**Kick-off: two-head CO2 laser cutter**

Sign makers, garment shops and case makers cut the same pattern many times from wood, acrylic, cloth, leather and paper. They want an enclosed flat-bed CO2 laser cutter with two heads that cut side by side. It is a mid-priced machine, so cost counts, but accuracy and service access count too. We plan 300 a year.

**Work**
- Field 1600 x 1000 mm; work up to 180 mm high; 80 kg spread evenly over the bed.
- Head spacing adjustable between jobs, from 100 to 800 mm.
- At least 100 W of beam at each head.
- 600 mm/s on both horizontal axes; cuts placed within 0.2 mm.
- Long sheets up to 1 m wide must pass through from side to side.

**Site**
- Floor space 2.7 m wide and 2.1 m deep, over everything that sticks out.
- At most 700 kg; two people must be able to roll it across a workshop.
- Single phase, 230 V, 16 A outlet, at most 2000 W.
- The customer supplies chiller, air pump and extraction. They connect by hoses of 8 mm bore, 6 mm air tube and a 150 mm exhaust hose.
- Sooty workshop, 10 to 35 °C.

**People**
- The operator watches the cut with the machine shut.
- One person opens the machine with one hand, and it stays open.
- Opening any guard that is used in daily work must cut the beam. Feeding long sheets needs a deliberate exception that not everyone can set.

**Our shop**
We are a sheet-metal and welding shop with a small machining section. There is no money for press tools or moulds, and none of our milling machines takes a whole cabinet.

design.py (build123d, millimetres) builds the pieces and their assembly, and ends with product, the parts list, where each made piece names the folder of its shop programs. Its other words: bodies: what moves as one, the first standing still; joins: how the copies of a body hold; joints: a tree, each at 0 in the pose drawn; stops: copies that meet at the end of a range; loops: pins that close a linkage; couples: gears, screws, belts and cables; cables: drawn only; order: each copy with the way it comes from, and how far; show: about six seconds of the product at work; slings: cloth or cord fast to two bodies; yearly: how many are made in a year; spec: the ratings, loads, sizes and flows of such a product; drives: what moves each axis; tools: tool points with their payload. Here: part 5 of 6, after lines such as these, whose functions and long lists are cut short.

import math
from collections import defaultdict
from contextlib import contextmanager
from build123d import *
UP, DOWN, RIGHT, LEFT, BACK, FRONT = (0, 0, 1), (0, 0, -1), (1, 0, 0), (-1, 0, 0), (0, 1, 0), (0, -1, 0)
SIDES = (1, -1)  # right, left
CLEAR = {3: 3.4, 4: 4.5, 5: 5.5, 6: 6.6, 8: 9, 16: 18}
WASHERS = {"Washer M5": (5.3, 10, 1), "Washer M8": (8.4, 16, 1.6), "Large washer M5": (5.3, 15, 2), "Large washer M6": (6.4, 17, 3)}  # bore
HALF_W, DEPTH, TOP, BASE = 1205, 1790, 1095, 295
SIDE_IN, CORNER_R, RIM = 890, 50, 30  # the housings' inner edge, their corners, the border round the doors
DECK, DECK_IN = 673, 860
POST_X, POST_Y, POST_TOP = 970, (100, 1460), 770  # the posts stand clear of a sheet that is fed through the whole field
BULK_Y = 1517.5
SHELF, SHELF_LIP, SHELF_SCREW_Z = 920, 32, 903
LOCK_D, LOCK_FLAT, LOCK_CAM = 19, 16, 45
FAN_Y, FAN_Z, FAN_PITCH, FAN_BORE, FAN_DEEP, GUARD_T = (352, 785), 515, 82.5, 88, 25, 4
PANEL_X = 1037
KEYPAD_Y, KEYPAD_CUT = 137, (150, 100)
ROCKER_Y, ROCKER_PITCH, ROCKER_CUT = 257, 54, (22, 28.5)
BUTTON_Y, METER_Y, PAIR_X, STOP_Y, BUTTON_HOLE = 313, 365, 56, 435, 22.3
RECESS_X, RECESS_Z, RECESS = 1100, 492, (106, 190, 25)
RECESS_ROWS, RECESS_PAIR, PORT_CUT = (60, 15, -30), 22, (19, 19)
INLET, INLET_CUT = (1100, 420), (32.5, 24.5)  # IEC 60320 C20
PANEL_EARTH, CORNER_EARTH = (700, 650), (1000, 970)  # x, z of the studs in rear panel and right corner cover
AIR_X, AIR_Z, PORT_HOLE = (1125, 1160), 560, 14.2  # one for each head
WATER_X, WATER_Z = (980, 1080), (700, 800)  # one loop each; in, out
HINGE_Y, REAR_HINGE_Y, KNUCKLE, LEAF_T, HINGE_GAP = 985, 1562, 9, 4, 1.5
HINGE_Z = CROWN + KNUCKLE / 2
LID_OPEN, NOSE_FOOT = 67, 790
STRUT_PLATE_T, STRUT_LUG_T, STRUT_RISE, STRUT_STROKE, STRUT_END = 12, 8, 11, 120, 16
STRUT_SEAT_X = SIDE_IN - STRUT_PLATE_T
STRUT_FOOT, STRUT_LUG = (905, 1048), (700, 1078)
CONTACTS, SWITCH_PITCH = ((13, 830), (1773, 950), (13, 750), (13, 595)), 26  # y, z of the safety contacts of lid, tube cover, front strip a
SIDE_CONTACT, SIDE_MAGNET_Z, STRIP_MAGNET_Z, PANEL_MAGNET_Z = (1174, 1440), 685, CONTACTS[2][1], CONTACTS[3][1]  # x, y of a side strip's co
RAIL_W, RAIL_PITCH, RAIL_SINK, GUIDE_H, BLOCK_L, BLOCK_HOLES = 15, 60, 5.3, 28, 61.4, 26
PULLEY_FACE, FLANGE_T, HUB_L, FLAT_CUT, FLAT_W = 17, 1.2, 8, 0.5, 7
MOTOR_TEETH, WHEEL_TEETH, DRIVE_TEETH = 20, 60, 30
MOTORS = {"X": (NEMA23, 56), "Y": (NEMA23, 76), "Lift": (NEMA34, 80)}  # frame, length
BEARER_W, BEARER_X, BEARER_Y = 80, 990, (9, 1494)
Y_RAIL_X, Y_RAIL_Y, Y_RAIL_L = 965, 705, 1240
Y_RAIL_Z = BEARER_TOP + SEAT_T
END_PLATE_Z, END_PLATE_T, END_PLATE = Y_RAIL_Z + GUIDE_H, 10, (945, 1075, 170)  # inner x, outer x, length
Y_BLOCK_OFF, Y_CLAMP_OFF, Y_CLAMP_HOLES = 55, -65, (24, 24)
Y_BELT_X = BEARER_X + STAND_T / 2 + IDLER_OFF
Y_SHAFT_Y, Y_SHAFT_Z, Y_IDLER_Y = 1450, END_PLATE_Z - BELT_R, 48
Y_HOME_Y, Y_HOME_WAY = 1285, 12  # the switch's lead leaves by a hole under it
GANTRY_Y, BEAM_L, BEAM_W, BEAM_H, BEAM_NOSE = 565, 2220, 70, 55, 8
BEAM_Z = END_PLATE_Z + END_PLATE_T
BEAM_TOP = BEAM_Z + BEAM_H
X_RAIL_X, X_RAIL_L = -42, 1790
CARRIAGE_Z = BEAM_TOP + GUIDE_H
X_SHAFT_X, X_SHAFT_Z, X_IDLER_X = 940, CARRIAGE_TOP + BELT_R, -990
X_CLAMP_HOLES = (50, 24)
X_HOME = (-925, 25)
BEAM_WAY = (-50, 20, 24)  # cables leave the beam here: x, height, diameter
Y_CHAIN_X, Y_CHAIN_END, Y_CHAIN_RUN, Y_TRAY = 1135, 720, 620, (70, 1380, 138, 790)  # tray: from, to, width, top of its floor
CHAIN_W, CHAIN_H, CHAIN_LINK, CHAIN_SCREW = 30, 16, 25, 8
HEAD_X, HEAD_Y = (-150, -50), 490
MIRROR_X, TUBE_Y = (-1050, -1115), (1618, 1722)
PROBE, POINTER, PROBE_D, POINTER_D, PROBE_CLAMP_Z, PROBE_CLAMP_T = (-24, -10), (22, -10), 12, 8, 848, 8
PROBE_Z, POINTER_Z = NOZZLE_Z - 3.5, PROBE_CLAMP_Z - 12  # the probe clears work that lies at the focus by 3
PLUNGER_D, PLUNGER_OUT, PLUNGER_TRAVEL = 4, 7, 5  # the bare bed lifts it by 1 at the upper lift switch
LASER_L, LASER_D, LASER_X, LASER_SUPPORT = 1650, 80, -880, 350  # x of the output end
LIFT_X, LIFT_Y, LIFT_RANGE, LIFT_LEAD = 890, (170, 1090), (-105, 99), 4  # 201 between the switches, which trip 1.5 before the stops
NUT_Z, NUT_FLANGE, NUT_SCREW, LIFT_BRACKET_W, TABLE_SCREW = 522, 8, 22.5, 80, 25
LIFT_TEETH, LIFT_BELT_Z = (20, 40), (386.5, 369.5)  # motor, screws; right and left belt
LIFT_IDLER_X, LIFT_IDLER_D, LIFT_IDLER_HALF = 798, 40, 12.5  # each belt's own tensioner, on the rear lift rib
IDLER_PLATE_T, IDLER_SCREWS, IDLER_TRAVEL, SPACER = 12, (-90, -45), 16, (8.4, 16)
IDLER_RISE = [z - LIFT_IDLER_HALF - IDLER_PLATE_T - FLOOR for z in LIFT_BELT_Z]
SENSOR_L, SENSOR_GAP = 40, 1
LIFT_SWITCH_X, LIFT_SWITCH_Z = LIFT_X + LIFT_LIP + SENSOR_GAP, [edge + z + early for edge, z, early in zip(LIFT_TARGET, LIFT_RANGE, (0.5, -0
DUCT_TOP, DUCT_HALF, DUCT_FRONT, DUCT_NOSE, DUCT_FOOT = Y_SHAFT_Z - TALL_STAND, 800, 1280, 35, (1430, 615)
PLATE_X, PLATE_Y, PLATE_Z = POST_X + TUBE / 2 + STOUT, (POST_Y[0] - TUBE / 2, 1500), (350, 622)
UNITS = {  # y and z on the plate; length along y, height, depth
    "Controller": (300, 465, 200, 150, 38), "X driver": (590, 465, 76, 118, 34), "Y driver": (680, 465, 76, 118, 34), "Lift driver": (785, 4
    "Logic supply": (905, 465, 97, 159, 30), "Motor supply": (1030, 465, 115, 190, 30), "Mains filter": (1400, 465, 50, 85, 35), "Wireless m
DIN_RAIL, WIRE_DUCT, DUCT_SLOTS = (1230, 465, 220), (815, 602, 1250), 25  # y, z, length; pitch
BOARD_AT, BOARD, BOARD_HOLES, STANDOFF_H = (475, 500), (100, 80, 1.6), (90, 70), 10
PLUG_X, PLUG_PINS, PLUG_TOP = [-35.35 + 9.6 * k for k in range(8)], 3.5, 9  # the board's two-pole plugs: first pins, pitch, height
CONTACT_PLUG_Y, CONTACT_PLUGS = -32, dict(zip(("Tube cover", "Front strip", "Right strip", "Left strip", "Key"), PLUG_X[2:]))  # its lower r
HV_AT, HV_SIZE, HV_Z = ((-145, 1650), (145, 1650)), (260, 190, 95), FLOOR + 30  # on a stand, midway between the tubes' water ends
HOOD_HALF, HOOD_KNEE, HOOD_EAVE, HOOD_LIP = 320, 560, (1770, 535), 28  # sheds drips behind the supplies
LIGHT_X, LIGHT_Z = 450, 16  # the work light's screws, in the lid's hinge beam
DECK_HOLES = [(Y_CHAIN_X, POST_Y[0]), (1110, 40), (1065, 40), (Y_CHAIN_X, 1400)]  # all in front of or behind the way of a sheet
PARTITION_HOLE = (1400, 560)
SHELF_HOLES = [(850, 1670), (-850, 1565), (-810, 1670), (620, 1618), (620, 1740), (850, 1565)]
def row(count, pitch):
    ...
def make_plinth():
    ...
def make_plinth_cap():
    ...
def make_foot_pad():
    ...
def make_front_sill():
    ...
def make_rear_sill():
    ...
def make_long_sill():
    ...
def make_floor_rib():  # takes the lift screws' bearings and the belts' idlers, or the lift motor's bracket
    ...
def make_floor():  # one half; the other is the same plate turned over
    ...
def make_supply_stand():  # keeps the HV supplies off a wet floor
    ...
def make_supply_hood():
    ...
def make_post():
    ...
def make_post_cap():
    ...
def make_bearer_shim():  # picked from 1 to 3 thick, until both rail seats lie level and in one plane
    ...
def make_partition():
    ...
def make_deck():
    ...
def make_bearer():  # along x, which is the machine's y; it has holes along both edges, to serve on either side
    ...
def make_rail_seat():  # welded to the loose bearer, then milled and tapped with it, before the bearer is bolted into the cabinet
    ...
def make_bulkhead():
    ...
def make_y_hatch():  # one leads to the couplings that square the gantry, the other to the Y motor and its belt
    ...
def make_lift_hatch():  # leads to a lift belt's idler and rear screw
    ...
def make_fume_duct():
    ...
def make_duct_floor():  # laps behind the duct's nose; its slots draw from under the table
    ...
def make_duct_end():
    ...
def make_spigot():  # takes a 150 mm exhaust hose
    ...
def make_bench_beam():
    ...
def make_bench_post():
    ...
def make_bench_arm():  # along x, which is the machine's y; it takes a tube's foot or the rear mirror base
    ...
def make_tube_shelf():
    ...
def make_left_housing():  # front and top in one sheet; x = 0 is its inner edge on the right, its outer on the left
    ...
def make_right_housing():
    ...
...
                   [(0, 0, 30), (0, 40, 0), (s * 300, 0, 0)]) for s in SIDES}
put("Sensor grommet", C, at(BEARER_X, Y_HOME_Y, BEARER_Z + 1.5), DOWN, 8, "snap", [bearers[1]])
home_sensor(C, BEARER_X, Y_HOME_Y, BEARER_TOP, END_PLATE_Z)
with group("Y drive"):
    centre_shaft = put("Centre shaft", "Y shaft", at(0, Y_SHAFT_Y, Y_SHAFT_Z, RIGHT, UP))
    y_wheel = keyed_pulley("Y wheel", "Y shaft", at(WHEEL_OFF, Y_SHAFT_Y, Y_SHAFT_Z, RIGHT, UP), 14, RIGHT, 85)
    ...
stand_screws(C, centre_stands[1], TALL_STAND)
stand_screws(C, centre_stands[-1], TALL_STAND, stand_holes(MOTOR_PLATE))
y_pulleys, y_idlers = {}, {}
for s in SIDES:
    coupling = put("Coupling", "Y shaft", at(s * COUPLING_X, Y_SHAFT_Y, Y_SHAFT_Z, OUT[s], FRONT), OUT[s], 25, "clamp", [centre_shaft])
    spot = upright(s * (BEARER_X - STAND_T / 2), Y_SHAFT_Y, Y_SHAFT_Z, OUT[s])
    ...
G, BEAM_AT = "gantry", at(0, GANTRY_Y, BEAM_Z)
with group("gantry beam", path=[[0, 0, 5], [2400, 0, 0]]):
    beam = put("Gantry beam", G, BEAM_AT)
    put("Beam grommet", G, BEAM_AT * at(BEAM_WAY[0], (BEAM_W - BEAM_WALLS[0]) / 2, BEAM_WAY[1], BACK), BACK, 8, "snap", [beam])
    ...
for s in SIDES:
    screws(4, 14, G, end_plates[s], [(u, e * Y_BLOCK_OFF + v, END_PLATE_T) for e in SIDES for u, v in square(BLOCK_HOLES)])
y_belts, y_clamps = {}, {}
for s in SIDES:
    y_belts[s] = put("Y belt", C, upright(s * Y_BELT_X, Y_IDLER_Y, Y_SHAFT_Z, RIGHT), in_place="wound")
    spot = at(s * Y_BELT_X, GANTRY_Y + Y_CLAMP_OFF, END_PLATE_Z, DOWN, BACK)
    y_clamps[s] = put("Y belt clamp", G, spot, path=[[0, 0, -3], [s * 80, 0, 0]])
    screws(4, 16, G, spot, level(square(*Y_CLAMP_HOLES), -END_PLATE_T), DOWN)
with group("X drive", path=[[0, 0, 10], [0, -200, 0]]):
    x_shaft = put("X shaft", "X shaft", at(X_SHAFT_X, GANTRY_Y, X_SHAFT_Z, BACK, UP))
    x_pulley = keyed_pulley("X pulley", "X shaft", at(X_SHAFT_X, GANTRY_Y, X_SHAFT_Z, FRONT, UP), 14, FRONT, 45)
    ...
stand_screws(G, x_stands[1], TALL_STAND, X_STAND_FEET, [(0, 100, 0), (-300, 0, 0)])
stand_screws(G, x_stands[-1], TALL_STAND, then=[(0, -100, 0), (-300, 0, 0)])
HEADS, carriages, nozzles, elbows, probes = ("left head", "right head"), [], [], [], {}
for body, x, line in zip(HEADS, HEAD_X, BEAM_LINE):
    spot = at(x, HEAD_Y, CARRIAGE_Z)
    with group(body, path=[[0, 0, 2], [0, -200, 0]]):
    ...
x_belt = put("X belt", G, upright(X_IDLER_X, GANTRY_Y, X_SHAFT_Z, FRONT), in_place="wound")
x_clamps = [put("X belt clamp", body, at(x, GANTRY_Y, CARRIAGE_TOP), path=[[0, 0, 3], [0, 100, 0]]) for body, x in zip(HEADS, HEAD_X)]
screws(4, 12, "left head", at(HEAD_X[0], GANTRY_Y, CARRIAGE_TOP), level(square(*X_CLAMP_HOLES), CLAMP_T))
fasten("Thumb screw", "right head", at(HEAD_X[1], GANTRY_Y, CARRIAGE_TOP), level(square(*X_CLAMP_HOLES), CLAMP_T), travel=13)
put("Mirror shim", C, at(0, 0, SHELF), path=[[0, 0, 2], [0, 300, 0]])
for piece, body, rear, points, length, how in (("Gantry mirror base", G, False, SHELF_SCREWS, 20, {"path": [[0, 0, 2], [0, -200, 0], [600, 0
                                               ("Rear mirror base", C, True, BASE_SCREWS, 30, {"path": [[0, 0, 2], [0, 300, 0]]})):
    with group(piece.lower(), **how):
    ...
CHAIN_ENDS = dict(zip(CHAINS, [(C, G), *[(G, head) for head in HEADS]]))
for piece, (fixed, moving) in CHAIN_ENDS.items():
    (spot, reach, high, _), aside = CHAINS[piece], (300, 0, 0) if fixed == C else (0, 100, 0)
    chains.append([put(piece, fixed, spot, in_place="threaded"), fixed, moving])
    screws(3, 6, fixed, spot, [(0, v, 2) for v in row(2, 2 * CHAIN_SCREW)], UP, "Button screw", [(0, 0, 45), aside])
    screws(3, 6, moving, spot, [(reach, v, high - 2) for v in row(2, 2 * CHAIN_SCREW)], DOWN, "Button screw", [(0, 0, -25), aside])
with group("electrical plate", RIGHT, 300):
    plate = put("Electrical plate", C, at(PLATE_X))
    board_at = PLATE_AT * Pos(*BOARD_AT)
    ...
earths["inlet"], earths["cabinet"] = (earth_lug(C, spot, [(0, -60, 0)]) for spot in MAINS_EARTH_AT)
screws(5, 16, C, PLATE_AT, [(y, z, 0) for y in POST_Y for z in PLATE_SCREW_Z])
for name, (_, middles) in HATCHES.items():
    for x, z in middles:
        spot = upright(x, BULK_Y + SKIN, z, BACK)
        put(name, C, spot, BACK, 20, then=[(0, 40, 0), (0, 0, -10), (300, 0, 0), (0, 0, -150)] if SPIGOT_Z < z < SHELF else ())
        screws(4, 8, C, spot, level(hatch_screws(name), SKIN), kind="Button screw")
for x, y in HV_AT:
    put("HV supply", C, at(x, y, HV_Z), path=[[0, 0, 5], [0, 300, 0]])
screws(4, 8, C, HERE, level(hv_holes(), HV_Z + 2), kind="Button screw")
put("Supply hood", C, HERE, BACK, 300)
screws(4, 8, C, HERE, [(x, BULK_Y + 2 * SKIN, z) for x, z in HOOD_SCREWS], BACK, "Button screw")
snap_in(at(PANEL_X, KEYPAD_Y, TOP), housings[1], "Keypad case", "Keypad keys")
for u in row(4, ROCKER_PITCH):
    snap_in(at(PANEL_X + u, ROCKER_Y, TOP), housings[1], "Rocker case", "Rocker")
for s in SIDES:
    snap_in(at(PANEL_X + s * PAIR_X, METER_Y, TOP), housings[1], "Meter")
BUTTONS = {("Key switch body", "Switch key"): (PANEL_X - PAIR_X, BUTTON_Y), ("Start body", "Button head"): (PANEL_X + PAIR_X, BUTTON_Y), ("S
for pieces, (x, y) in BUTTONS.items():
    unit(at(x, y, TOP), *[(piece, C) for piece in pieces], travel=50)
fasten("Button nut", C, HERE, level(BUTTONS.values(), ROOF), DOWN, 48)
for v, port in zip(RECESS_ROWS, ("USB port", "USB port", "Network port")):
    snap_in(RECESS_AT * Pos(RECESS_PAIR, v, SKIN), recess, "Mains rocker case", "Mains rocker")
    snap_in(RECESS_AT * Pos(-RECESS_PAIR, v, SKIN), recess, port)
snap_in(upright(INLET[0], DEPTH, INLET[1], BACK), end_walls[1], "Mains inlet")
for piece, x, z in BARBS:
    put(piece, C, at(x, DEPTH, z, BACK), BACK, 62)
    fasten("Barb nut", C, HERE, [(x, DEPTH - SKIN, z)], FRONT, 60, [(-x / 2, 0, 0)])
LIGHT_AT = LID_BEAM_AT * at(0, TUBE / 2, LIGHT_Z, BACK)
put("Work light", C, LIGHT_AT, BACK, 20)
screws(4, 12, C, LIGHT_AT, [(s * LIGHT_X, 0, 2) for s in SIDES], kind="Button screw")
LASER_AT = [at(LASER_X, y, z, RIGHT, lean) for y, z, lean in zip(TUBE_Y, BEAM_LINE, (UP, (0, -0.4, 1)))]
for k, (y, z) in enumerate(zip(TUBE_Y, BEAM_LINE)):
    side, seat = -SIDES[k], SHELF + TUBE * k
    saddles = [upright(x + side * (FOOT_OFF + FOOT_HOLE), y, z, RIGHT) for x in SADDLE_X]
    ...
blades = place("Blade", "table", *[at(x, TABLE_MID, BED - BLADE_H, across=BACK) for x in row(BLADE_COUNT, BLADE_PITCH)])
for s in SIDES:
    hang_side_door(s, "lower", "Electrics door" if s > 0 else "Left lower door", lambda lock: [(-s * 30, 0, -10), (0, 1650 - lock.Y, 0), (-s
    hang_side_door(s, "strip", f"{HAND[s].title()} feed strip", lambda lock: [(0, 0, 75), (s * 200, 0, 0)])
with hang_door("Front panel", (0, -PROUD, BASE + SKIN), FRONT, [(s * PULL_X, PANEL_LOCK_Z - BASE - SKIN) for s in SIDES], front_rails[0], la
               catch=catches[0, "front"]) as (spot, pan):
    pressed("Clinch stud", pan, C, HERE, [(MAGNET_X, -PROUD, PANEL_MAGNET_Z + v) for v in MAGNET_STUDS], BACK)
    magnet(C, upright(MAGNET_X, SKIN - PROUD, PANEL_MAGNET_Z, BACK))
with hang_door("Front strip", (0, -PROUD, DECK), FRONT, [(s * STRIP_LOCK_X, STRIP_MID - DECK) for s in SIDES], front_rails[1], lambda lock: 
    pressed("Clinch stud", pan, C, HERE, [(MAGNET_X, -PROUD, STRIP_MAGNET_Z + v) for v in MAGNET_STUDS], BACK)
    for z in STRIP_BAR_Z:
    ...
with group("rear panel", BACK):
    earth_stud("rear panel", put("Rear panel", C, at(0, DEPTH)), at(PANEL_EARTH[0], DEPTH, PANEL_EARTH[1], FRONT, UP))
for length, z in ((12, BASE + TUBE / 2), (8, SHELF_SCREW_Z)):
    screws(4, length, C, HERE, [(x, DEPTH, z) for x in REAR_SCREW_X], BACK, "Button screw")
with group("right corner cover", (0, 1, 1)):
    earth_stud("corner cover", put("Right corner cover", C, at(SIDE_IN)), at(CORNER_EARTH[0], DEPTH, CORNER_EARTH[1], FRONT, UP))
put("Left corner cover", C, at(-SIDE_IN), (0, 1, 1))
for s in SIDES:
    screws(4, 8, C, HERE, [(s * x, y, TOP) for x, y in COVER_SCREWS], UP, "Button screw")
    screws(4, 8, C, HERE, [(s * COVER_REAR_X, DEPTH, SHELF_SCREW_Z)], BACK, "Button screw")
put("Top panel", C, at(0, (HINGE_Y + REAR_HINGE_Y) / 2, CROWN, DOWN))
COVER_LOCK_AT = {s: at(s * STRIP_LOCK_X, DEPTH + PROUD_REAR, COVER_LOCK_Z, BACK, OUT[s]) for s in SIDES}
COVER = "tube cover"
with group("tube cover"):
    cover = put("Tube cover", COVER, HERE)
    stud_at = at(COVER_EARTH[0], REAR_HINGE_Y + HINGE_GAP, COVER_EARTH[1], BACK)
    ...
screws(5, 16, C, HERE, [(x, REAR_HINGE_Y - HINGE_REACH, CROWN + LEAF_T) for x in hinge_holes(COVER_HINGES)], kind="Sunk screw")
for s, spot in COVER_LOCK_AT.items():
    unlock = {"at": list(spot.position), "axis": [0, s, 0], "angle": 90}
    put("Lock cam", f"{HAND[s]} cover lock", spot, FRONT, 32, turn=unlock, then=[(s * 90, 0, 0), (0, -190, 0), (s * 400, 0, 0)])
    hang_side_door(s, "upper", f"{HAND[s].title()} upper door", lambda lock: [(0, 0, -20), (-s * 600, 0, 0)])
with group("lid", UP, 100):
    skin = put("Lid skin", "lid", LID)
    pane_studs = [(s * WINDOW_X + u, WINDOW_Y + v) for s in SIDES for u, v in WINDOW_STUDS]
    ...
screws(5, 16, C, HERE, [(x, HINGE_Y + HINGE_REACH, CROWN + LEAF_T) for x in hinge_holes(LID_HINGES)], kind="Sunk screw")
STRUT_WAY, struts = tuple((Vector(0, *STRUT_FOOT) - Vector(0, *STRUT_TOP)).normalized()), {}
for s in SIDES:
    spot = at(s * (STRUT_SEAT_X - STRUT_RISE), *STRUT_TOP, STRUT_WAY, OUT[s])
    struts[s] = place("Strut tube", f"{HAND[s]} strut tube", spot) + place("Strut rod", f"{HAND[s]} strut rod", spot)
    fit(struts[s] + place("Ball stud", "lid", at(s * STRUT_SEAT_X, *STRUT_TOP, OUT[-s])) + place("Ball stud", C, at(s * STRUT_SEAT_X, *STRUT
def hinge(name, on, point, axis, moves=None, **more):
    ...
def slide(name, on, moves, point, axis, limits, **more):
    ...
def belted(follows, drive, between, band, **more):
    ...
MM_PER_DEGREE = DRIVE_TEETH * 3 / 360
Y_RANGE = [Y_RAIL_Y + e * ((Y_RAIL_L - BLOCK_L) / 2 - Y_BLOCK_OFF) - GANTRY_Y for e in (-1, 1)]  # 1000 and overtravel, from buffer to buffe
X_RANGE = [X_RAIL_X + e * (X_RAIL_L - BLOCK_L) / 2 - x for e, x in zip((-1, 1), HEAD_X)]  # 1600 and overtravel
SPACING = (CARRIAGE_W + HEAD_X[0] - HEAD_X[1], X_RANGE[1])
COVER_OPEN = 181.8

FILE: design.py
joints = [
    slide("Y", C, G, (Y_RAIL_X, GANTRY_Y, Y_RAIL_Z + RAIL_W / 2), BACK, Y_RANGE),
    slide("X", G, "left head", (HEAD_X[0], GANTRY_Y, BEAM_TOP + RAIL_W / 2), RIGHT, X_RANGE),
    slide("spacing", "left head", "right head", (HEAD_X[1], GANTRY_Y, BEAM_TOP + RAIL_W / 2), RIGHT, SPACING, holds_by=[x_clamps[1], x_belt]),
    slide("Z", C, "table", (LIFT_X, LIFT_Y[0], NUT_Z), UP, LIFT_RANGE),
    hinge("lid", C, (0, HINGE_Y, HINGE_Z), RIGHT, range=[0, LID_OPEN], holds_by=struts[1]),  # from open to shut
    hinge(COVER, C, (0, REAR_HINGE_Y, HINGE_Z), RIGHT, range=[0, COVER_OPEN], holds_by="hand", after={f"{HAND[s]} cover lock": 90 for s in SIDES}),
    *[hinge(f"{HAND[s]} cover lock", COVER, spot.position, (0, s, 0), range=[0, 90], holds_by=cover_locks[s]) for s, spot in COVER_LOCK_AT.items()],  # from locked to free
    *[slide(f"{body} plunger", body, f"{body} plunger", (x + PROBE[0], HEAD_Y + PROBE[1], PROBE_Z + 20), UP, (0, PLUNGER_TRAVEL), holds_by="load") for body, x in zip(HEADS, HEAD_X)],
    hinge("Y shaft", C, (0, Y_SHAFT_Y, Y_SHAFT_Z), RIGHT), hinge("Y rotor", C, Y_MOTOR_AT.position, RIGHT),
    *[hinge(f"{HAND[s]} Y idler", C, (s * Y_BELT_X, Y_IDLER_Y, Y_SHAFT_Z), RIGHT) for s in SIDES],
    hinge("X shaft", G, (X_SHAFT_X, GANTRY_Y, X_SHAFT_Z), BACK), hinge("X rotor", G, X_MOTOR_AT.position, BACK), hinge("X idler", G, (X_IDLER_X, GANTRY_Y, X_SHAFT_Z), BACK),
    hinge("lift rotor", C, LIFT_MOTOR_AT.position, UP),
    *[hinge(f"{HAND[s]} lift idler", C, (s * LIFT_IDLER_X, LIFT_Y[1], LIFT_BELT_Z[s < 0]), UP) for s in SIDES],
    *[hinge(body, C, (s * LIFT_X, y, LIFT_FOOT), UP) for body, (s, y, *_) in lift_posts.items()],
]
loops = []
for s in SIDES:
    x, tube, rod = s * (STRUT_SEAT_X - STRUT_RISE), f"{HAND[s]} strut tube", f"{HAND[s]} strut rod"
    joints += [hinge(tube, "lid", (x, *STRUT_TOP), RIGHT), slide(rod, tube, rod, (x, *STRUT_FOOT), STRUT_WAY, (-STRUT_STROKE, 0))]
    loops.append({"between": [rod, C], "at": [x, *STRUT_FOOT], "axis": list(RIGHT)})
stops = [
    {"joint": "lid", "at": 0, "between": struts[1]}, {"joint": "lid", "at": LID_OPEN, "between": [bumpers[1][-1], housings[1]]},
    {"joint": COVER, "at": 0, "between": [cover_cheeks[0], "Right corner cover-1"]}, {"joint": COVER, "at": COVER_OPEN, "between": cover_hinges[1]},
    *[{"joint": "Y", "at": end, "between": [y_guides[1][0][1 - k], y_guides[1][1][k]]} for k, end in enumerate(Y_RANGE)],
    *[{"joint": "X", "at": end, "between": [x_blocks[1 - k], x_buffers[k]]} for k, end in enumerate(X_RANGE)],
    *[{"joint": "Z", "at": end, "between": ["Lift bracket-1", "Lift stop-1"]} for end in LIFT_RANGE],
    {"joint": "spacing", "at": SPACING[0], "between": carriages}, {"joint": "spacing", "at": SPACING[1], "between": [x_blocks[0], x_buffers[1]]},
]
couples = [
    belted("Y shaft", "Y", [y_pulleys[1], y_clamps[1]], y_belts[1], ratio=-1 / MM_PER_DEGREE),
    belted("Y rotor", "Y shaft", [y_pinion, y_wheel], y_reduction, ratio=WHEEL_TEETH / MOTOR_TEETH),
    *[belted(f"{HAND[s]} Y idler", "Y shaft", [y_idlers[s], y_pulleys[s]], y_belts[s]) for s in SIDES],
    belted("X shaft", "X", [x_pulley, x_clamps[0]], x_belt, ratio=-1 / MM_PER_DEGREE),
    belted("X rotor", "X shaft", [x_pinion, x_wheel], x_reduction, ratio=WHEEL_TEETH / MOTOR_TEETH),
    belted("X idler", "X shaft", [x_idler, x_pulley], x_belt),
    *[{"follows": body, "drive": "Z", "ratio": -360 / LIFT_LEAD, "between": [screw, nut], "unit": True} for body, (_, _, screw, nut, _) in list(lift_posts.items())[:3]],
    belted("lift rotor", "right rear screw", [lift_pinion, lift_posts["right rear screw"][4]], lift_belts[1], ratio=LIFT_TEETH[1] / LIFT_TEETH[0]),
    belted("left rear screw", "lift rotor", [lift_posts["left rear screw"][4], lift_pinion], lift_belts[-1], ratio=LIFT_TEETH[0] / LIFT_TEETH[1]),
    *[belted(f"{HAND[s]} lift idler", "lift rotor", [lift_idlers[s], lift_pinion], lift_belts[s], crossed=True) for s in SIDES],
]
drives = [
    {"joint": "Y", "by": y_motor, "rated": 130, "peak": 250, "speed": 600},
    {"joint": "X", "by": x_motor, "rated": 80, "peak": 130, "speed": 600},
    {"joint": "Z", "by": lift_motor, "rated": 2000, "peak": 3000, "speed": 10},
]
show = [
    {"move": {"Z": 90}, "seconds": 1},
    {"move": {"X": -700, "Y": -330}, "seconds": 0.9}, {"light": True, "move": {"X": 750}, "seconds": 1.4}, {"move": {"Y": 500}, "seconds": 0.9},
    {"move": {"X": -300}, "seconds": 1}, {"move": {"X": 0, "Y": 0, "Z": 0}, "seconds": 0.9},
    {"move": {"lid": LID_OPEN}, "seconds": 1},
]


# ---------------------------------------------------------------- cables and hoses

CORD, EARTH, MAINS, DC, PLUS, MINUS = (8, "black"), (3, "#9bb41e"), (5, "brown"), (4, "red"), (2, "red"), (2, "black")  # diameter, colour
PHASES, DATA, SENSE, FINE = (6, "grey"), (4, "grey"), (3, "black"), (2.5, "black")
HV, RETURN, WATER, AIR = (6, "red"), (3, "blue"), (11, "#dfe6ea"), (6, "black")
LANE_X, LANE_Z, OVER_DUCT, OVER_DECK, UNDER_PANEL = PLATE_X + 13, WIRE_DUCT[1], 645, 740, 1015
OVER_TRAY, OVER_BELT, BESIDE_BEAM, HV_TOP = Y_TRAY[3] + 24, X_SHAFT_Z + 30, GANTRY_Y - BEAM_W / 2 - 6, HV_Z + HV_SIZE[2]
RECESS_LANE, UNDER_HOOD = 130, 500

TERMINALS = {**{name: (y, z + h / 2) for name, (y, z, _, h, _) in UNITS.items()}, "Board": (BOARD_AT[0], BOARD_AT[1] + BOARD[1] / 2 - 8),
             **{name: (BOARD_AT[0] + x + PLUG_PINS / 2, BOARD_AT[1] + CONTACT_PLUG_Y) for name, x in CONTACT_PLUGS.items()},
             **{name: (DIN_RAIL[0] + u, DIN_RAIL[1] + h / 2) for name, (u, _, h, *_) in DIN_UNITS.items()}}


def lead(kind, *corners):
    """A cable through corners, each rounded to three diameters; a body's name among them carries the corners that follow it."""
    (d, colour), body, points = kind, C, []
    for corner in corners:
        if isinstance(corner, str):
            body = corner
        else:
            points.append((body, Vector(corner)))
    ways = [(b - a).normalized() for (_, a), (_, b) in zip(points, points[1:])]
    through = [(*points[0], ways[0])]
    for (body, p), before, after in zip(points[1:], ways, ways[1:]):
        back = 3.1 * d * math.tan(math.radians(before.get_angle(after)) / 2)
        through += [(body, p - before * back, before), (body, p + after * back, after)] if back > 0.1 else [(body, p, after)]
    through.append((*points[-1], ways[-1]))
    return {"d": d, "finish": f"{colour} plastic", "through": [[body, [round(c, 2) for c in p], [round(c, 3) for c in way]] for body, p, way in through]}


def tap(name, slot, lane, z=LANE_Z):
    """From a unit's terminals up through a slot of the wire duct; slot counts from the one over its middle, lane from the duct's back."""
    y, top = TERMINALS[name]
    y = min((WIRE_DUCT[0] + u for u in row(WIRE_DUCT[2] // DUCT_SLOTS, DUCT_SLOTS)), key=lambda u: abs(u - y - DUCT_SLOTS * slot))
    return [(LANE_X + lane, y, top), (LANE_X + lane, y, z)]


def from_plug(name, lane, z=LANE_Z):
    """From a plug of the board's lower row out to its lane, and up past the relays into the duct."""
    (x, y, low), top = tap(name, 0, lane, z)
    return [(PLATE_X + STANDOFF_H + PLUG_TOP, *TERMINALS[name]), (x, y, low + 20), top]


def link(kind, lane, rise, a, a_slot, b, b_slot):
    return lead(kind, *tap(a, a_slot, lane, LANE_Z + rise), *tap(b, b_slot, lane, LANE_Z + rise)[::-1])


def leave(source, x, y, z):
    """From a tap along the duct, out of its open side, and up or down."""
    lane, _, high = source[-1]
    return [*source, (lane, y, high), (x, y, high), (x, y, z)]


def up_hole(source, hole, u, v, z):
    return leave(source, DECK_HOLES[hole][0] + u, DECK_HOLES[hole][1] + v, z)


def to_panel(source, hole, u, v, x, y, deep):
    return [*up_hole(source, hole, u, v, UNDER_PANEL), (x, y, UNDER_PANEL), (x, y, TOP - deep)]


def to_rear(source, y):
    """From a tap out of the duct's rear end and through the bulkhead's window."""
    lane, _, high = source[-1]
    return [*source, (lane, PLATE_Y[1] - 50, high), (lane + 45, PLATE_Y[1], high), (lane + 45, y, high)]


def through_chain(name, across, inward):
    """From a chain's fixed end to its moving end, across from its middle and inward from its pitch line."""
    spot, moving, high, runs = CHAINS[name]
    bend, low, top = (runs + moving) / 2, CHAIN_H / 2 + inward, high - CHAIN_H / 2 - inward
    r = (top - low) / 2
    turn = [Vector(bend, across, low + r) + Vector(r / math.cos(math.radians(15)), 0, 0).rotate(Axis.Y, -angle) for angle in row(6, 30)]
    points = [(spot * Pos(p)).position for p in ((-12, across, low), *turn, (moving - 10, across, top))]
    return [*points[:4], CHAIN_ENDS[name][1], *points[4:]]


def to_gantry(u, inward):
    """From over the tray's grommet back along the tray, through the Y chain, and on past the gantry's front."""
    run = through_chain("Y chain", -u, inward)
    return [(Y_CHAIN_X + u, DECK_HOLES[0][1] + 90, run[0].Z), (Y_CHAIN_X + u, Y_CHAIN_END - 45, run[0].Z), *run, (Y_CHAIN_X + u, HEAD_Y, run[-1].Z)]


def into_beam(u, v, z):
    return [(Y_CHAIN_X + u + 22, HEAD_Y, BEAM_Z - 5), (Y_CHAIN_X + u + 22, GANTRY_Y + v, z)]


def to_supply(x, y, z):
    """From the right at the height z, in under the hood, and down to an HV supply's terminals."""
    return [(HOOD_HALF + 240, y, z), (HOOD_HALF + 40, y, UNDER_HOOD), (x, y, UNDER_HOOD), (x, y, HV_TOP)]


# Supply rails
#   230 V, 2000 W, 14 A with the supplies' power factor: C20 inlet, filter, main switch (the top red rocker) and breaker (C16), all for 16 A; the logic supply hangs on
#     the breaker. The contactor (18 A) feeds the motor supply, and each HV supply by one of the other two red rockers. Brown cables, 3 x 1.5 mm2.
#   48 V, 9.4 A: from the motor supply to the three drivers. Red cables, 2 x 1.5 mm2.
#   24 V, 6.3 A: from the logic supply to controller, interlock board, both fans, both meters and work light. Keypad, wireless module, sensors, probes and pointers hang on the controller.
#     The contactor's coil lies in series with stop, key switch and the tube cover's second channel, and the green button pulls it in: the stop or an open cover cuts
#     drives and beams, and the top panel carries no mains.
#   24 kV, 28 mA (30 kV to strike): from each HV supply to its tube's anode (red), under a boot; the cathode returns through its meter (blue).
# Motors, by grey cables of 4 x 1 mm2; they have no brake or encoder
#   X, 2.8 A: X driver (4.2 A), through the Y chain. Y, 2.8 A: Y driver (4.2 A), along the bulkhead. Lift, 5 A: lift driver (7.2 A), through the partition.
# Inputs and outputs, by black cables
#   Controller: Y home switch; X home switch, by the Y chain; two lift switches; each head's probe and pointer, by the Y chain and its own; four panel rockers.
#     Laser 1 and laser 2: fire (TTL), power (PWM) and ground, by a screened grey cable to each HV supply. The stop's second contact and one of the contactor's end the job.
#   Interlock board: the contacts of lid, tube cover and all three feed strips, each on a plug of its own and in series on the board, and two flow switches in;
#     each HV supply's enable and the controller's two protect inputs out. The key's third position, on a further plug, bridges the side strips' contacts, for work that is fed through.
#     The front panel's contact is looped into the lid's lead, in series with the lid's own.
# Earth, by green and yellow wires: from the inlet to its own stud on the welded cabinet; from a second stud to the electrical plate and its rail; from the rail's
#   earth terminals to both doors of the right bays, tube cover, rear panel and right corner cover. The brown cables carry earth to the supplies.
# Cable ties, hose clips and the plugs at the electrics door are left off
LUGS, FILTER_Y, EARTH_Z = {name: spot.position for name, spot in earths.items()}, UNITS["Mains filter"][0], INLET[1] - 8
(LID_Y, LID_Z), (COVER_Y, COVER_Z), (_, STRIP_Z), _, (WAY_X, WAY_Y) = *CONTACTS, SHELF_HOLES[5]
over = lambda name, z: (LUGS[name].X, LUGS[name].Y, z)
DRIVERS = ("X driver", "Y driver", "Lift driver")
cables = [
    lead(CORD, (INLET[0], DEPTH - 22, INLET[1] + 4), (INLET[0], FILTER_Y, INLET[1] + 20), (PLATE_X + UNITS["Mains filter"][4], FILTER_Y, INLET[1] + 20)),
    lead(EARTH, (INLET[0], DEPTH - 22, EARTH_Z), (INLET[0], DEPTH - 50, EARTH_Z), (LUGS["inlet"].X, DEPTH - 50, EARTH_Z), over("inlet", EARTH_Z), LUGS["inlet"]),
    lead(EARTH, LUGS["cabinet"], over("cabinet", EARTH_Z), (LUGS["cabinet"].X, DEPTH - 80, EARTH_Z), (INLET[0] - 40, BULK_Y + 20, EARTH_Z), (INLET[0] - 40, PLATE_Y[1] - 16, EARTH_Z),
         LUGS["plate"] + (0, 20, 0), LUGS["plate"]),
    lead(EARTH, *to_rear(tap("Terminals", -1, 0, LANE_Z + 3), LUGS["lower"].Y), over("lower", LANE_Z + 3), LUGS["lower"]),
    lead(EARTH, *to_rear(tap("Terminals", 0, 0, LANE_Z - 3), LUGS["upper"].Y - 30), (HALF_W - 45, LUGS["upper"].Y - 30, LANE_Z - 3), (HALF_W - 45, LUGS["upper"].Y, SHELF - 30),
         over("upper", SHELF - 30), LUGS["upper"]),
    lead(EARTH, *to_rear(tap("Terminals", 1, 0, LANE_Z - 9), WAY_Y - 5), (WAY_X, WAY_Y - 5, LANE_Z - 9), (WAY_X, WAY_Y - 5, SHELF + 30), (WAY_X - 90, WAY_Y - 5, SHELF + 80),
         (WAY_X + 10, WAY_Y + 15, TOP - 50), COVER, LUGS[COVER] + (30, 0, 0), LUGS[COVER]),
    lead(EARTH, *to_rear(tap("Terminals", 1, 4, LANE_Z - 9), WAY_Y), (WAY_X + 6, WAY_Y, LANE_Z - 9), (WAY_X + 6, WAY_Y, TOP - 70), (CORNER_EARTH[0], DEPTH - 120, TOP - 110),
         over("corner cover", TOP - 70), LUGS["corner cover"]),
    lead(EARTH, *to_rear(tap("Terminals", 0, 4, LANE_Z - 3), WAY_Y + 130), (PANEL_EARTH[0], WAY_Y + 130, LANE_Z - 3), over("rear panel", PANEL_EARTH[1] + 70), LUGS["rear panel"]),
    link(DC, 8, 8, "Logic supply", 1, "Contactor", -0.3), link(DATA, 20, 9, "Contactor", 0.6, "Controller", 1),
    link(MAINS, 18, 0, "Breaker", 0.5, "Contactor", -0.3), link(MAINS, 6, 0, "Contactor", 0.6, "Terminals", 0),
    link(MAINS, 0, 9, "Breaker", -0.5, "Logic supply", 1), link(MAINS, 6, 0, "Terminals", -1, "Motor supply", 1),
    *[link(DC, 4 * k, 4, "Motor supply", -1, name, 0.6) for k, name in enumerate(DRIVERS)],
    *[link(DATA, 16, 4 * k, "Controller", 3 - k, name, -0.6) for k, name in enumerate(DRIVERS)],
    link(DC, 4, -4, "Logic supply", -1, "Controller", 0), link(DC, 3, -8, "Logic supply", 0, "Board", -1), link(DATA, 1, -8, "Controller", 2, "Board", 0),
    lead(DATA, (LANE_X, UNITS["Controller"][0] + UNITS["Controller"][2] / 2, UNITS["Wireless module"][1]),
         (LANE_X, UNITS["Wireless module"][0] - UNITS["Wireless module"][2] / 2, UNITS["Wireless module"][1])),
]
x_outlet, y_outlet, lift_outlet = [(spot * Pos(0, -size["side"] / 2 - 5, 9 - length)).position for spot, (size, length) in zip((X_MOTOR_AT, Y_MOTOR_AT, LIFT_MOTOR_AT), MOTORS.values())]
DUCT_LANE, REAR_WAY = (BULK_Y - 12, DUCT_TOP + 6), (DECK_HOLES[3][0] + 6, DECK_HOLES[3][1] - 5)
cables += [
    lead(PHASES, *up_hole(tap("X driver", -0.6, 6), 0, 9.5, 0, OVER_TRAY), *to_gantry(9.5, -1), (Y_CHAIN_X + 9.5, HEAD_Y, x_outlet.Z), x_outlet + (45, 0, 0), x_outlet),
    lead(PHASES, *up_hole(tap("Y driver", 1, 6), 3, 0, 6, OVER_DECK), (Y_CHAIN_X, DUCT_LANE[0], OVER_DECK), (Y_CHAIN_X, *DUCT_LANE),
         (y_outlet.X, *DUCT_LANE), (y_outlet.X, DUCT_LANE[0], y_outlet.Z - 22), y_outlet - (0, 0, 22), y_outlet),
    lead(PHASES, *leave(tap("Lift driver", 1, 20), PLATE_X + 80, *PARTITION_HOLE), (0, *PARTITION_HOLE), (0, PARTITION_HOLE[0], lift_outlet.Z), lift_outlet),
    lead(SENSE, *up_hole(tap("Controller", 1, 13), 3, -6, -5, OVER_DECK), (BEARER_X, Y_HOME_Y, OVER_DECK), (BEARER_X, Y_HOME_Y, END_PLATE_Z - SENSOR_GAP - SENSOR_L)),
    lead(SENSE, *up_hole(tap("Controller", 1, 16), 0, 4.5, -6, OVER_TRAY), *to_gantry(4.5, 3.5), *into_beam(4.5, X_HOME[1], BEAM_Z + 12),
         (X_HOME[0], GANTRY_Y + X_HOME[1], BEAM_Z + 12), (X_HOME[0], GANTRY_Y + X_HOME[1], CARRIAGE_Z - SENSOR_GAP - SENSOR_L)),
    *[lead(SENSE, *tap("Controller", 3, 4 * k, OVER_DUCT), (LANE_X + 4 * k, LIFT_Y[1], OVER_DUCT), (POST_X + 2 - 3.5 * k, LIFT_Y[1], OVER_DUCT),
           (POST_X + 2 - 3.5 * k, LIFT_Y[1], z), (LIFT_SWITCH_X + SENSOR_L, LIFT_Y[1], z)) for k, z in enumerate(LIFT_SWITCH_Z)],
    lead(SENSE, *up_hole(tap("Board", -1, 0), 2, -9, 0, OVER_DECK), (SIDE_IN - 6, DECK_HOLES[2][1], OVER_DECK), (SIDE_IN - 6, DECK_HOLES[2][1], LID_Z), (SIDE_IN - 6, LID_Y + 7, LID_Z)),
    lead(SENSE, *to_rear(from_plug("Tube cover", 12, LANE_Z + 3), WAY_Y + 5), (WAY_X, WAY_Y + 5, LANE_Z + 3), (WAY_X, WAY_Y + 5, COVER_Z), (SIDE_IN - 6, WAY_Y + 45, COVER_Z), (SIDE_IN - 6, COVER_Y - 7, COVER_Z)),
    lead(SENSE, *to_rear(tap("Contactor", 0.6, 9, LANE_Z + 3), WAY_Y + 9), (WAY_X - 4, WAY_Y + 9, LANE_Z + 3), (WAY_X - 4, WAY_Y + 9, COVER_Z + 5), (SIDE_IN - 6, WAY_Y + 50, COVER_Z + 5),
         (SIDE_IN - 6, COVER_Y - 7, COVER_Z + 5)),
    lead(SENSE, *up_hole(from_plug("Front strip", 12), 2, -8, 4, OVER_DECK - 10), (SIDE_IN - 6, DECK_HOLES[2][1] + 4, OVER_DECK - 10), (SIDE_IN - 6, DECK_HOLES[2][1] + 4, STRIP_Z), (SIDE_IN - 6, LID_Y + 7, STRIP_Z)),
    lead(SENSE, (SIDE_IN - 10, LID_Y + 7, LID_Z - 8), (SIDE_IN - 10, LID_Y + 20, LID_Z - 8), (SIDE_IN - 10, LID_Y + 20, DECK + 27), (SIDE_IN - 10, LID_Y, DECK + 27),
         (SIDE_IN - 10, LID_Y, PANEL_MAGNET_Z + SWITCH_PITCH / 2 + 6)),  # from the lid's contact to the front panel's
    *[lead(SENSE, *source, (s * REAR_WAY[0], REAR_WAY[1], DECK + 30), (s * SIDE_CONTACT[0], SIDE_CONTACT[1] - 45, DECK + 6), (s * SIDE_CONTACT[0], SIDE_CONTACT[1] - SWITCH_PITCH / 2 - 6, DECK + 6))
      for s, source in zip(SIDES, (leave(from_plug("Right strip", 15, LANE_Z - 6), *REAR_WAY, OVER_DUCT),
                                   [*to_rear(from_plug("Left strip", 18, LANE_Z + 6), BULK_Y + 40), (-REAR_WAY[0], BULK_Y + 40, LANE_Z + 6), (-REAR_WAY[0], REAR_WAY[1], LANE_Z + 6)]))],
    *[lead(SENSE, *to_rear(tap("Board", k, 3, LANE_Z + 10), y), (-x, y, LANE_Z + 10), (-x - 30, DEPTH - 30, LANE_Z + 10), (-x - 30, DEPTH - 30, WATER_Z[1]), (-x - 6.5, DEPTH - 30, WATER_Z[1]))
      for k, (x, y) in enumerate(zip(WATER_X, (BULK_Y + 30, BULK_Y + 35)))],
    lead(DATA, *to_panel(tap("Controller", -3, 12), 1, 0, 7, PANEL_X, KEYPAD_Y, 26)),
    *[lead(DC, *to_panel(tap("Contactor", -0.3, 24, LANE_Z + u), 1, u, -6, x, y, 44)) for u, (x, y) in zip(row(3, 6), BUTTONS.values())],
    *[lead(SENSE, *to_panel(source, 1, u, 0, x + 4, y + 4, 44))
      for source, u, (x, y) in zip((from_plug("Key", 12, LANE_Z - 4), tap("Controller", -1, 12, LANE_Z - 4)), (-9, -5), list(BUTTONS.values())[::2])],
    *[lead(FINE, *to_panel(tap("Logic supply", 0, 18, LANE_Z - 6 + u), 1, 1 + u, 0, PANEL_X + s * PAIR_X, METER_Y, 24)) for s, u in zip(SIDES, (2, -2))],  # the meters' supply
    *[lead(SENSE, *to_panel(tap("Controller", -2, 8, LANE_Z + u), 2, u, 7, PANEL_X + v + 5, ROCKER_Y + 7, 26)) for u, v in zip(row(4, 4), row(4, ROCKER_PITCH))],
    *[lead(MAINS, *leave(tap(source, slot, 14, LANE_Z - u / 2), RECESS_X + RECESS_PAIR + pin, RECESS_LANE + u, RECESS_Z + v + 7), (RECESS_X + RECESS_PAIR + pin, RECESS[2] + 26, RECESS_Z + v + 7))
      for u, (source, slot, pin), v in zip(row(4, 6), (("Mains filter", 0, -5), ("Breaker", 0.5, 5), ("Terminals", 1, 5), ("Terminals", 1, 5)), (RECESS_ROWS[0], *RECESS_ROWS))],
    *[lead(DATA, (LANE_X + 6, UNITS["Controller"][0] - UNITS["Controller"][2] / 2, RECESS_Z - 30 + v), (LANE_X + 6, RECESS_LANE + 45, RECESS_Z - 30 + v),
           (RECESS_X - RECESS_PAIR, RECESS_LANE - 30, RECESS_Z + v), (RECESS_X - RECESS_PAIR, RECESS[2] + 24, RECESS_Z + v)) for v in RECESS_ROWS],
]
light_end = (LIGHT_AT * Pos(LIGHT_X - 10, 0, 7)).position
for kind, u in ((PLUS, -1.2), (MINUS, 1.2)):
    cables += [lead(kind, *up_hole(tap("Logic supply", 0, 12 + u, LANE_Z + u), 1, 9 + u, 2, TOP - 50), (DECK_HOLES[1][0] + 9 + u, light_end.Y + u, TOP - 50),
                    (SIDE_IN - 15, light_end.Y + u, TOP - 50), (SIDE_IN - 15, light_end.Y + u, light_end.Z), light_end + (0, u, 0))]
    cables += [lead(kind, *leave(tap("Logic supply", -1, 12 + u, LANE_Z + 8 + u), HALF_W - 16, y + u, FAN_Z + 46)) for y in FAN_Y]
for k, (x, y) in enumerate(HV_AT):
    tube, side, x = LASER_AT[k], SIDES[k], x + HV_SIZE[0] / 2 - 25
    anode, cathode = ((tube * Pos(ELECTRODE_R, 0, z)).position for z in (LASER_L - LASER_NECK / 2, LASER_NECK / 2))
    water_in, water_out = (tube * Pos(-LASER_D / 2 - 12, 0, LASER_NIPPLE[1])).position, (tube * Pos(LASER_D / 2 + 12, 0, LASER_NIPPLE[0])).position
    (anode_x, anode_y), (back_x, back_y), (out_x, out_y) = [(u, v - 6 * side) for u, v in SHELF_HOLES[:3]]
    meter_x, (hole_x, hole_y), water_x = PANEL_X - side * PAIR_X, DECK_HOLES[2], -WATER_X[k]
    feed_z, crest = (SHELF - 90, LANE_Z - 20)[k], (tube * Pos(LASER_D + 8, 0, LASER_NIPPLE[0])).position
    to_meter = lambda u, z, v: [(hole_x + u, hole_y - 5, z), (hole_x + u, hole_y - 5, UNDER_PANEL), (meter_x + v, METER_Y, UNDER_PANEL), (meter_x + v, METER_Y, TOP - 24)]
    cables += [
        lead(MAINS, *to_rear(tap("Terminals", k, 12, LANE_Z - 6 * k), y - 75 + 8 * k), *to_supply(x, y - 75 + 8 * k, LANE_Z - 6 * k)),
        lead(SENSE, *to_rear(tap("Board", k, 6, LANE_Z + 6), y - 56 + 6 * k), *to_supply(x, y - 56 + 6 * k, LANE_Z + 6)),
        lead(DATA, *to_rear(tap("Controller", 2 + k, 16, LANE_Z + 8), y - 18 + 6 * k), *to_supply(x, y - 18 + 6 * k, LANE_Z + 8)),  # fire and power
        lead(HV, *to_supply(x, y + 45 + 25 * k, UNDER_HOOD)[:0:-1], (anode_x, anode_y, UNDER_HOOD), (anode_x, anode_y, anode.Z), anode + (55, 0, 0), anode),
        lead(RETURN, cathode, (back_x, back_y, cathode.Z), (back_x, back_y, SHELF - 50), (hole_x + 2 + 3 * side, back_y, SHELF - 50), (hole_x + 2 + 3 * side, back_y, OVER_DUCT),
             *to_meter(2 + 3 * side, OVER_DUCT, -10)),
        lead(RETURN, *to_supply(x, y + 2 + 5 * k, OVER_DUCT - 10)[::-1], (hole_x + 5 + 3 * side, y + 2 + 5 * k, OVER_DUCT - 10), *to_meter(5 + 3 * side, OVER_DUCT - 10, 10)),
        lead(WATER, (water_x, DEPTH - 28, WATER_Z[0]), (water_x, TUBE_Y[0], WATER_Z[0]), (water_x, TUBE_Y[0], feed_z), (*SHELF_HOLES[3 + k], feed_z),
             *[(*SHELF_HOLES[4], SHELF + 25)] * k, water_in),
        lead(WATER, water_out, crest, (out_x, out_y, crest.Z - 4), (out_x, out_y, WATER_Z[1]), (water_x, out_y, WATER_Z[1]), (water_x, DEPTH - 58, WATER_Z[1])),
    ]
for k, (body, x) in enumerate(zip(HEADS, HEAD_X)):
    side, chain, clamp_top = -SIDES[k], list(CHAINS)[k + 1], PROBE_CLAMP_Z + 65
    probe, pointer = Vector(x + PROBE[0], HEAD_Y + PROBE[1], PROBE_Z + PROBE_L), Vector(x + POINTER[0], HEAD_Y + POINTER[1], POINTER_Z + POINTER_L)
    for kind, u, inward, across, drop, ends in (
            (AIR, -9.5 + 6.5 * k, -1, 0, 29, [(x + 29, BESIDE_BEAM, PROBE_CLAMP_Z + 25), *[(elbows[k] * Pos(u, 0, 10)).position for u in (46, 8)]]),
            (FINE, -10 + 6 * k, 3.5, 6, -34, [(x - 34, BESIDE_BEAM, clamp_top + 6), (probe.X, probe.Y, clamp_top + 6), probe]),
            (FINE, -7 + 6 * k, 3.5, -6, 34, [(x + 34, BESIDE_BEAM, clamp_top), (pointer.X, pointer.Y, clamp_top), pointer])):
        hole, run = (Y_CHAIN_X + u, DECK_HOLES[0][1]), through_chain(chain, across, inward)
        source = ([(AIR_X[k], DEPTH - 8, AIR_Z), (AIR_X[k], BULK_Y, AIR_Z), (*hole, OVER_DUCT - 20), (*hole, OVER_TRAY)] if kind == AIR else
                  up_hole(tap("Controller", 2, 12, LANE_Z + u), 0, u, -6, OVER_TRAY))
        way_x, way_z, riser = BEAM_WAY[0] + side * (4 + across / 4), BEAM_Z + BEAM_WAY[1] + 1.5 * inward, (x - side * 30, run[-1].Y)
        cables.append(lead(kind, *source, *to_gantry(u, inward), *into_beam(u, u, way_z), (way_x, GANTRY_Y + u, way_z), (way_x, run[0].Y, way_z), *run,
                           (*riser, run[-1].Z), (*riser, OVER_BELT), (x + drop, BESIDE_BEAM, OVER_BELT), *ends))

def copies(name, shape):
    return [spot * shape for spot in places[name]]


if __name__ == "__main__":
    assembly = Compound(children=[
        *copies("Plinth", make_plinth()),  # Plinth
        *copies("Plinth cap", make_plinth_cap()),  # Plinth cap
        *copies("Foot pad", make_foot_pad()),  # Foot pad
        *copies("Front sill", make_front_sill()),  # Front sill
        *copies("Rear sill", make_rear_sill()),  # Rear sill
        *copies("Long sill", make_long_sill()),  # Long sill
        *copies("Floor rib", make_floor_rib()),  # Floor rib
        *copies("Post", make_post()),  # Post
        *copies("Bearer", make_bearer()),  # Bearer
        *copies("Rail seat", make_rail_seat()),  # Rail seat
        *copies("Spigot", make_spigot()),  # Spigot
        *copies("Roof rail", make_roof_rail()),  # Roof rail
        *copies("Strut plate", make_strut_plate()),  # Strut plate
        *copies("Lift stop", make_lift_stop()),  # Lift stop
        *copies("Lid beam", make_lid_beam()),  # Lid beam
        *copies("Cover beam", make_cover_beam()),  # Cover beam
        *copies("Post cap", make_post_cap()),  # Post cap
        *copies("Bench beam", make_bench_beam()),  # Bench beam
        *copies("Bench post", make_bench_post()),  # Bench post
        *copies("Bench arm", make_bench_arm()),  # Bench arm
        *copies("Saddle riser", make_saddle_riser()),  # Saddle riser
        *copies("Tray guide", make_tray_guide()),  # Tray guide
        *copies("Floor", make_floor()),  # Floor
        *copies("Partition", make_partition()),  # Partition
        *copies("Deck", make_deck()),  # Deck
        *copies("Bulkhead", make_bulkhead()),  # Bulkhead
        *copies("Fume duct", make_fume_duct()),  # Fume duct
        *copies("Duct floor", make_duct_floor()),  # Duct floor
        *copies("Duct end", make_duct_end()),  # Duct end
        *copies("Tube shelf", make_tube_shelf()),  # Tube shelf
        *copies("Left housing", make_left_housing()),  # Left housing
        *copies("Right housing", make_right_housing()),  # Right housing
        *copies("Port recess", make_port_recess()),  # Port recess
        *copies("Side frame", make_side_frame()),  # Side frame
        *copies("Inner frame", make_inner_frame()),  # Inner frame
        *copies("Lap plate", make_lap_plate()),  # Lap plate
        *copies("Right corner cover", make_right_corner_cover()),  # Right corner cover
        *copies("Left corner cover", make_left_corner_cover()),  # Left corner cover
        *copies("Mains plate", make_mains_plate()),  # Mains plate
        *copies("Water plate", make_water_plate()),  # Water plate
        *copies("Side rail", make_side_rail()),  # Side rail
        *copies("Top rail", make_top_rail()),  # Top rail
        *copies("Front rail", make_front_rail()),  # Front rail
        *copies("Y chain tray", make_y_chain_tray()),  # Y chain tray
        *copies("Supply stand", make_supply_stand()),  # Supply stand
        *copies("Supply hood", make_supply_hood()),  # Supply hood
        *copies("Y hatch", make_y_hatch()),  # Y hatch
        *copies("Lift hatch", make_lift_hatch()),  # Lift hatch
        *copies("Rear panel", make_rear_panel()),  # Rear panel
        *copies("Top panel", make_top_panel()),  # Top panel
        *copies("Scrap tray", make_scrap_tray()),  # Scrap tray
        *copies("Right upper door", make_right_upper_door()),  # Right upper door
        *copies("Left upper door", make_left_upper_door()),  # Left upper door
        *copies("Left lower door", make_left_lower_door()),  # Left lower door
        *copies("Electrics door", make_electrics_door()),  # Electrics door
        *copies("Front panel", make_front_panel()),  # Front panel
        *copies("Lid skin", make_lid_skin()),  # Lid skin
        *copies("Lid cheek", make_lid_cheek()),  # Lid cheek
        *copies("Tube cover", make_tube_cover()),  # Tube cover
        *copies("Cover cheek", make_cover_cheek()),  # Cover cheek
        *copies("X chain tray", make_x_chain_tray()),  # X chain tray
        *copies("Right feed strip", make_right_feed_strip()),  # Right feed strip
        *copies("Left feed strip", make_left_feed_strip()),  # Left feed strip
        *copies("Front strip", make_front_strip()),  # Front strip
        *copies("Strip bar", make_strip_bar()),  # Strip bar
        *copies("Lid rib", make_lid_rib()),  # Lid rib
        *copies("Lid sole", make_lid_sole()),  # Lid sole
        *copies("Lid front bar", make_lid_front_bar()),  # Lid front bar
        *copies("Lid hinge bar", make_lid_hinge_bar()),  # Lid hinge bar
        *copies("Strut lug", make_strut_lug()),  # Strut lug
        *copies("Handle backing", make_handle_backing()),  # Handle backing
        *copies("Top window", make_top_window()),  # Top window
        *copies("Slit window", make_slit_window()),  # Slit window
        *copies("Handle bar", make_handle_bar()),  # Handle bar
        *copies("Handle post", make_handle_post()),  # Handle post
        *copies("Tall stand", make_tall_stand()),  # Tall stand
        *copies("Low stand", make_low_stand()),  # Low stand
        *copies("Y motor stand", make_y_motor_stand()),  # Y motor stand
        *copies("X motor stand", make_x_motor_stand()),  # X motor stand
        *copies("X idler stand", make_x_idler_stand()),  # X idler stand
        *copies("Y idler stand", make_y_idler_stand()),  # Y idler stand
        *copies("End plate", make_end_plate()),  # End plate
        *copies("Gantry mirror base", make_gantry_mirror_base()),  # Gantry mirror base
        *copies("Rear mirror base", make_rear_mirror_base()),  # Rear mirror base
        *copies("Lift bearing housing", make_lift_bearing_housing()),  # Lift bearing housing
        *copies("Lens spacer", make_lens_spacer()),  # Lens spacer
        *copies("Tube saddle", make_tube_saddle()),  # Tube saddle
        *copies("Carriage", make_carriage()),  # Carriage
        *copies("Mirror block", make_mirror_block()),  # Mirror block
        *copies("Head riser", make_head_riser()),  # Head riser
        *copies("Mirror plate", make_mirror_plate()),  # Mirror plate
        *copies("Mirror cap", make_mirror_cap()),  # Mirror cap
        *copies("Low mirror post", make_low_mirror_post()),  # Low mirror post
        *copies("High mirror post", make_high_mirror_post()),  # High mirror post
        *copies("Lens sleeve", make_lens_sleeve()),  # Lens sleeve
        *copies("Lens tube", make_lens_tube()),  # Lens tube
        *copies("Lens holder", make_lens_holder()),  # Lens holder
        *copies("Nozzle", make_nozzle()),  # Nozzle
        *copies("Probe clamp", make_probe_clamp()),  # Probe clamp
        *copies("Gantry beam", make_gantry_beam()),  # Gantry beam
        *copies("Blade", make_blade()),  # Blade
        *copies("Centre shaft", make_centre_shaft()),  # Centre shaft
        *copies("Half shaft", make_half_shaft()),  # Half shaft
        *copies("X shaft", make_x_shaft()),  # X shaft
        *copies("Table side", make_table_side()),  # Table side
        *copies("Table bar", make_table_bar()),  # Table bar
        *copies("Blade rack", make_blade_rack()),  # Blade rack
        *copies("Side rim", make_side_rim()),  # Side rim
        *copies("End rim", make_end_rim()),  # End rim
        *copies("Hopper", make_hopper()),  # Hopper
        *copies("Hopper end", make_hopper_end()),  # Hopper end
        *copies("Lift bracket", make_lift_bracket()),  # Lift bracket
        *copies("Lift shim", make_lift_shim()),  # Lift shim
        *copies("Lift motor bracket", make_lift_motor_bracket()),  # Lift motor bracket
        *copies("Chain plate", make_chain_plate()),  # Chain plate
        *copies("Idler plate", make_idler_plate()),  # Idler plate
        *copies("Saddle foot", make_saddle_foot()),  # Saddle foot
        *copies("Mirror shim", make_mirror_shim()),  # Mirror shim
        *copies("Bearer shim", make_bearer_shim()),  # Bearer shim
        *copies("Electrical plate", make_electrical_plate()),  # Electrical plate
        *copies("Mirror spring", make_mirror_spring()),  # Mirror spring
        *copies("Interlock board", make_interlock_board()),  # Interlock board
        *copies("Bearing inner ring", make_inner_ring()),  # Bearing inner ring
        *copies("Bearing outer ring", make_outer_ring()),  # Bearing outer ring
        *copies("Clinch nut M3", make_clinch_nut(3)),  # Clinch nut M3
        *copies("Clinch nut M4", make_clinch_nut(4)),  # Clinch nut M4
        *copies("Clinch nut M5", make_clinch_nut(5)),  # Clinch nut M5
        *copies("Clinch nut M6", make_clinch_nut(6)),  # Clinch nut M6
        *copies("Rivet nut M4", make_rivet_nut(4)),  # Rivet nut M4
        *copies("Rivet nut M5", make_rivet_nut(5)),  # Rivet nut M5
        *copies("Clinch stud", make_clinch_stud()),  # Clinch stud
        *copies("Earth stud", make_clinch_stud()),  # Earth stud
        *copies("Earth lug", make_ring_lug()),  # Earth lug
        *copies("Toothed washer", make_toothed_washer()),  # Toothed washer
        *copies("Door pin", make_door_pin()),  # Door pin
        *copies("Set screw with thread lock", make_set_screw(5)),  # Set screw with thread lock
        *copies("Adjuster nut", make_nut(4, high=2)),  # Adjuster nut
        *copies("Sensor nut", make_nut(8, high=4)),  # Sensor nut
        *copies("Axle nut", make_lock_nut(8)),  # Axle nut
        *copies("Saddle nut", make_lock_nut(5)),  # Saddle nut
        *copies("Saddle rod with thread lock", make_rod()),  # Saddle rod with thread lock
        *copies("Washer M5", make_ring(*WASHERS["Washer M5"])),  # Washer M5
        *copies("Washer M8", make_ring(*WASHERS["Washer M8"])),  # Washer M8
        *copies("Large washer M5", make_ring(*WASHERS["Large washer M5"])),  # Large washer M5
        *copies("Large washer M6", make_ring(*WASHERS["Large washer M6"])),  # Large washer M6
        *copies("Long spacer", make_ring(*SPACER, IDLER_RISE[0])),  # Long spacer
        *copies("Short spacer", make_ring(*SPACER, IDLER_RISE[1])),  # Short spacer
        *copies("Flange nut", make_flange_nut()),  # Flange nut
        *copies("Standoff", make_standoff()),  # Standoff
        *copies("Adjuster", make_adjuster()),  # Adjuster
        *copies("Thumb screw", make_thumb_screw()),  # Thumb screw
        *copies("Y rail", make_rail(Y_RAIL_L)),  # Y rail
        *copies("X rail", make_rail(X_RAIL_L)),  # X rail
        *copies("Guide block", make_guide_block()),  # Guide block
        *copies("Buffer", make_buffer()),  # Buffer
        *copies("Buffer sleeve", make_buffer_sleeve()),  # Buffer sleeve
        *copies("Y motor", make_motor(*MOTORS["Y"])),  # Y motor
        *copies("Y motor shaft", make_motor_shaft(*MOTORS["Y"])),  # Y motor shaft
        *copies("X motor", make_motor(*MOTORS["X"])),  # X motor
        *copies("X motor shaft", make_motor_shaft(*MOTORS["X"])),  # X motor shaft
        *copies("Lift motor", make_motor(*MOTORS["Lift"])),  # Lift motor
        *copies("Lift motor shaft", make_motor_shaft(*MOTORS["Lift"])),  # Lift motor shaft
        *copies("Motor pulley", make_pulley(MOTOR_TEETH, 3, 8)),  # Motor pulley
        *copies("Y wheel", make_pulley(WHEEL_TEETH, 3, 14)),  # Y wheel
        *copies("X wheel", make_pulley(WHEEL_TEETH, 3, 12)),  # X wheel
        *copies("Y pulley", make_pulley(DRIVE_TEETH, 3, 12)),  # Y pulley
        *copies("X pulley", make_pulley(DRIVE_TEETH, 3, 14)),  # X pulley
        *copies("Lift motor pulley", make_pulley(LIFT_TEETH[0], 5, 14, 2 * PULLEY_FACE)),  # Lift motor pulley
        *copies("Lift pulley", make_pulley(LIFT_TEETH[1], 5, 14)),  # Lift pulley
        *copies("Idler wheel", make_idler_wheel()),  # Idler wheel
        *copies("Idler core", make_idler_core()),  # Idler core
        *copies("Back idler wheel", make_back_idler()),  # Back idler wheel
        *copies("Back idler core", make_idler_core(LIFT_IDLER_HALF)),  # Back idler core
        *copies("Y belt", make_travel_belt(Y_SHAFT_Y - Y_IDLER_Y)),  # Y belt
        *copies("X belt", make_travel_belt(X_SHAFT_X - X_IDLER_X)),  # X belt
        *copies("Reduction belt", make_reduction_belt()),  # Reduction belt
        *copies("Lift belt", make_lift_belt()),  # Lift belt
        *copies("Y belt clamp", make_belt_clamp(Y_CLAMP_HOLES, 4)),  # Y belt clamp
        *copies("X belt clamp", make_belt_clamp(X_CLAMP_HOLES, CLEAR[4])),  # X belt clamp
        *copies("Coupling", make_coupling()),  # Coupling
        *copies("Lead screw", make_lead_screw()),  # Lead screw
        *copies("Lead nut", make_lead_nut()),  # Lead nut
        *copies("Foot base", make_foot_base()),  # Foot base
        *copies("Foot stud", make_foot_stud()),  # Foot stud
        *copies("Castor fork", make_castor_fork()),  # Castor fork
        *copies("Castor wheel", make_castor_wheel()),  # Castor wheel
        *copies("Fixed leaf", make_fixed_leaf()),  # Fixed leaf
        *copies("Moving leaf", make_moving_leaf()),  # Moving leaf
        *copies("Strut tube", make_strut_tube()),  # Strut tube
        *copies("Strut rod", make_strut_rod()),  # Strut rod
        *copies("Ball stud", make_ball_stud()),  # Ball stud
        *copies("Lock case", make_lock_case()),  # Lock case
        *copies("Lock plug", make_lock_plug()),  # Lock plug
        *copies("Door catch", make_catch()),  # Door catch
        *copies("Lid bumper", make_lid_bumper()),  # Lid bumper
        *copies("Lock barrel", make_lock_barrel()),  # Lock barrel
        *copies("Lock nut", make_nut(LOCK_D, 22, 3)),  # Lock nut
        *copies("Lock cam", make_lock_cam()),  # Lock cam
        *copies("Pull", make_pull()),  # Pull
        *copies("Rocker case", make_rocker_case()),  # Rocker case
        *copies("Rocker", make_rocker()),  # Rocker
        *copies("Mains rocker case", make_rocker_case()),  # Mains rocker case
        *copies("Mains rocker", make_rocker()),  # Mains rocker
        *copies("Meter", make_meter()),  # Meter
        *copies("USB port", make_port((13, 6))),  # USB port
        *copies("Network port", make_port((12, 11))),  # Network port
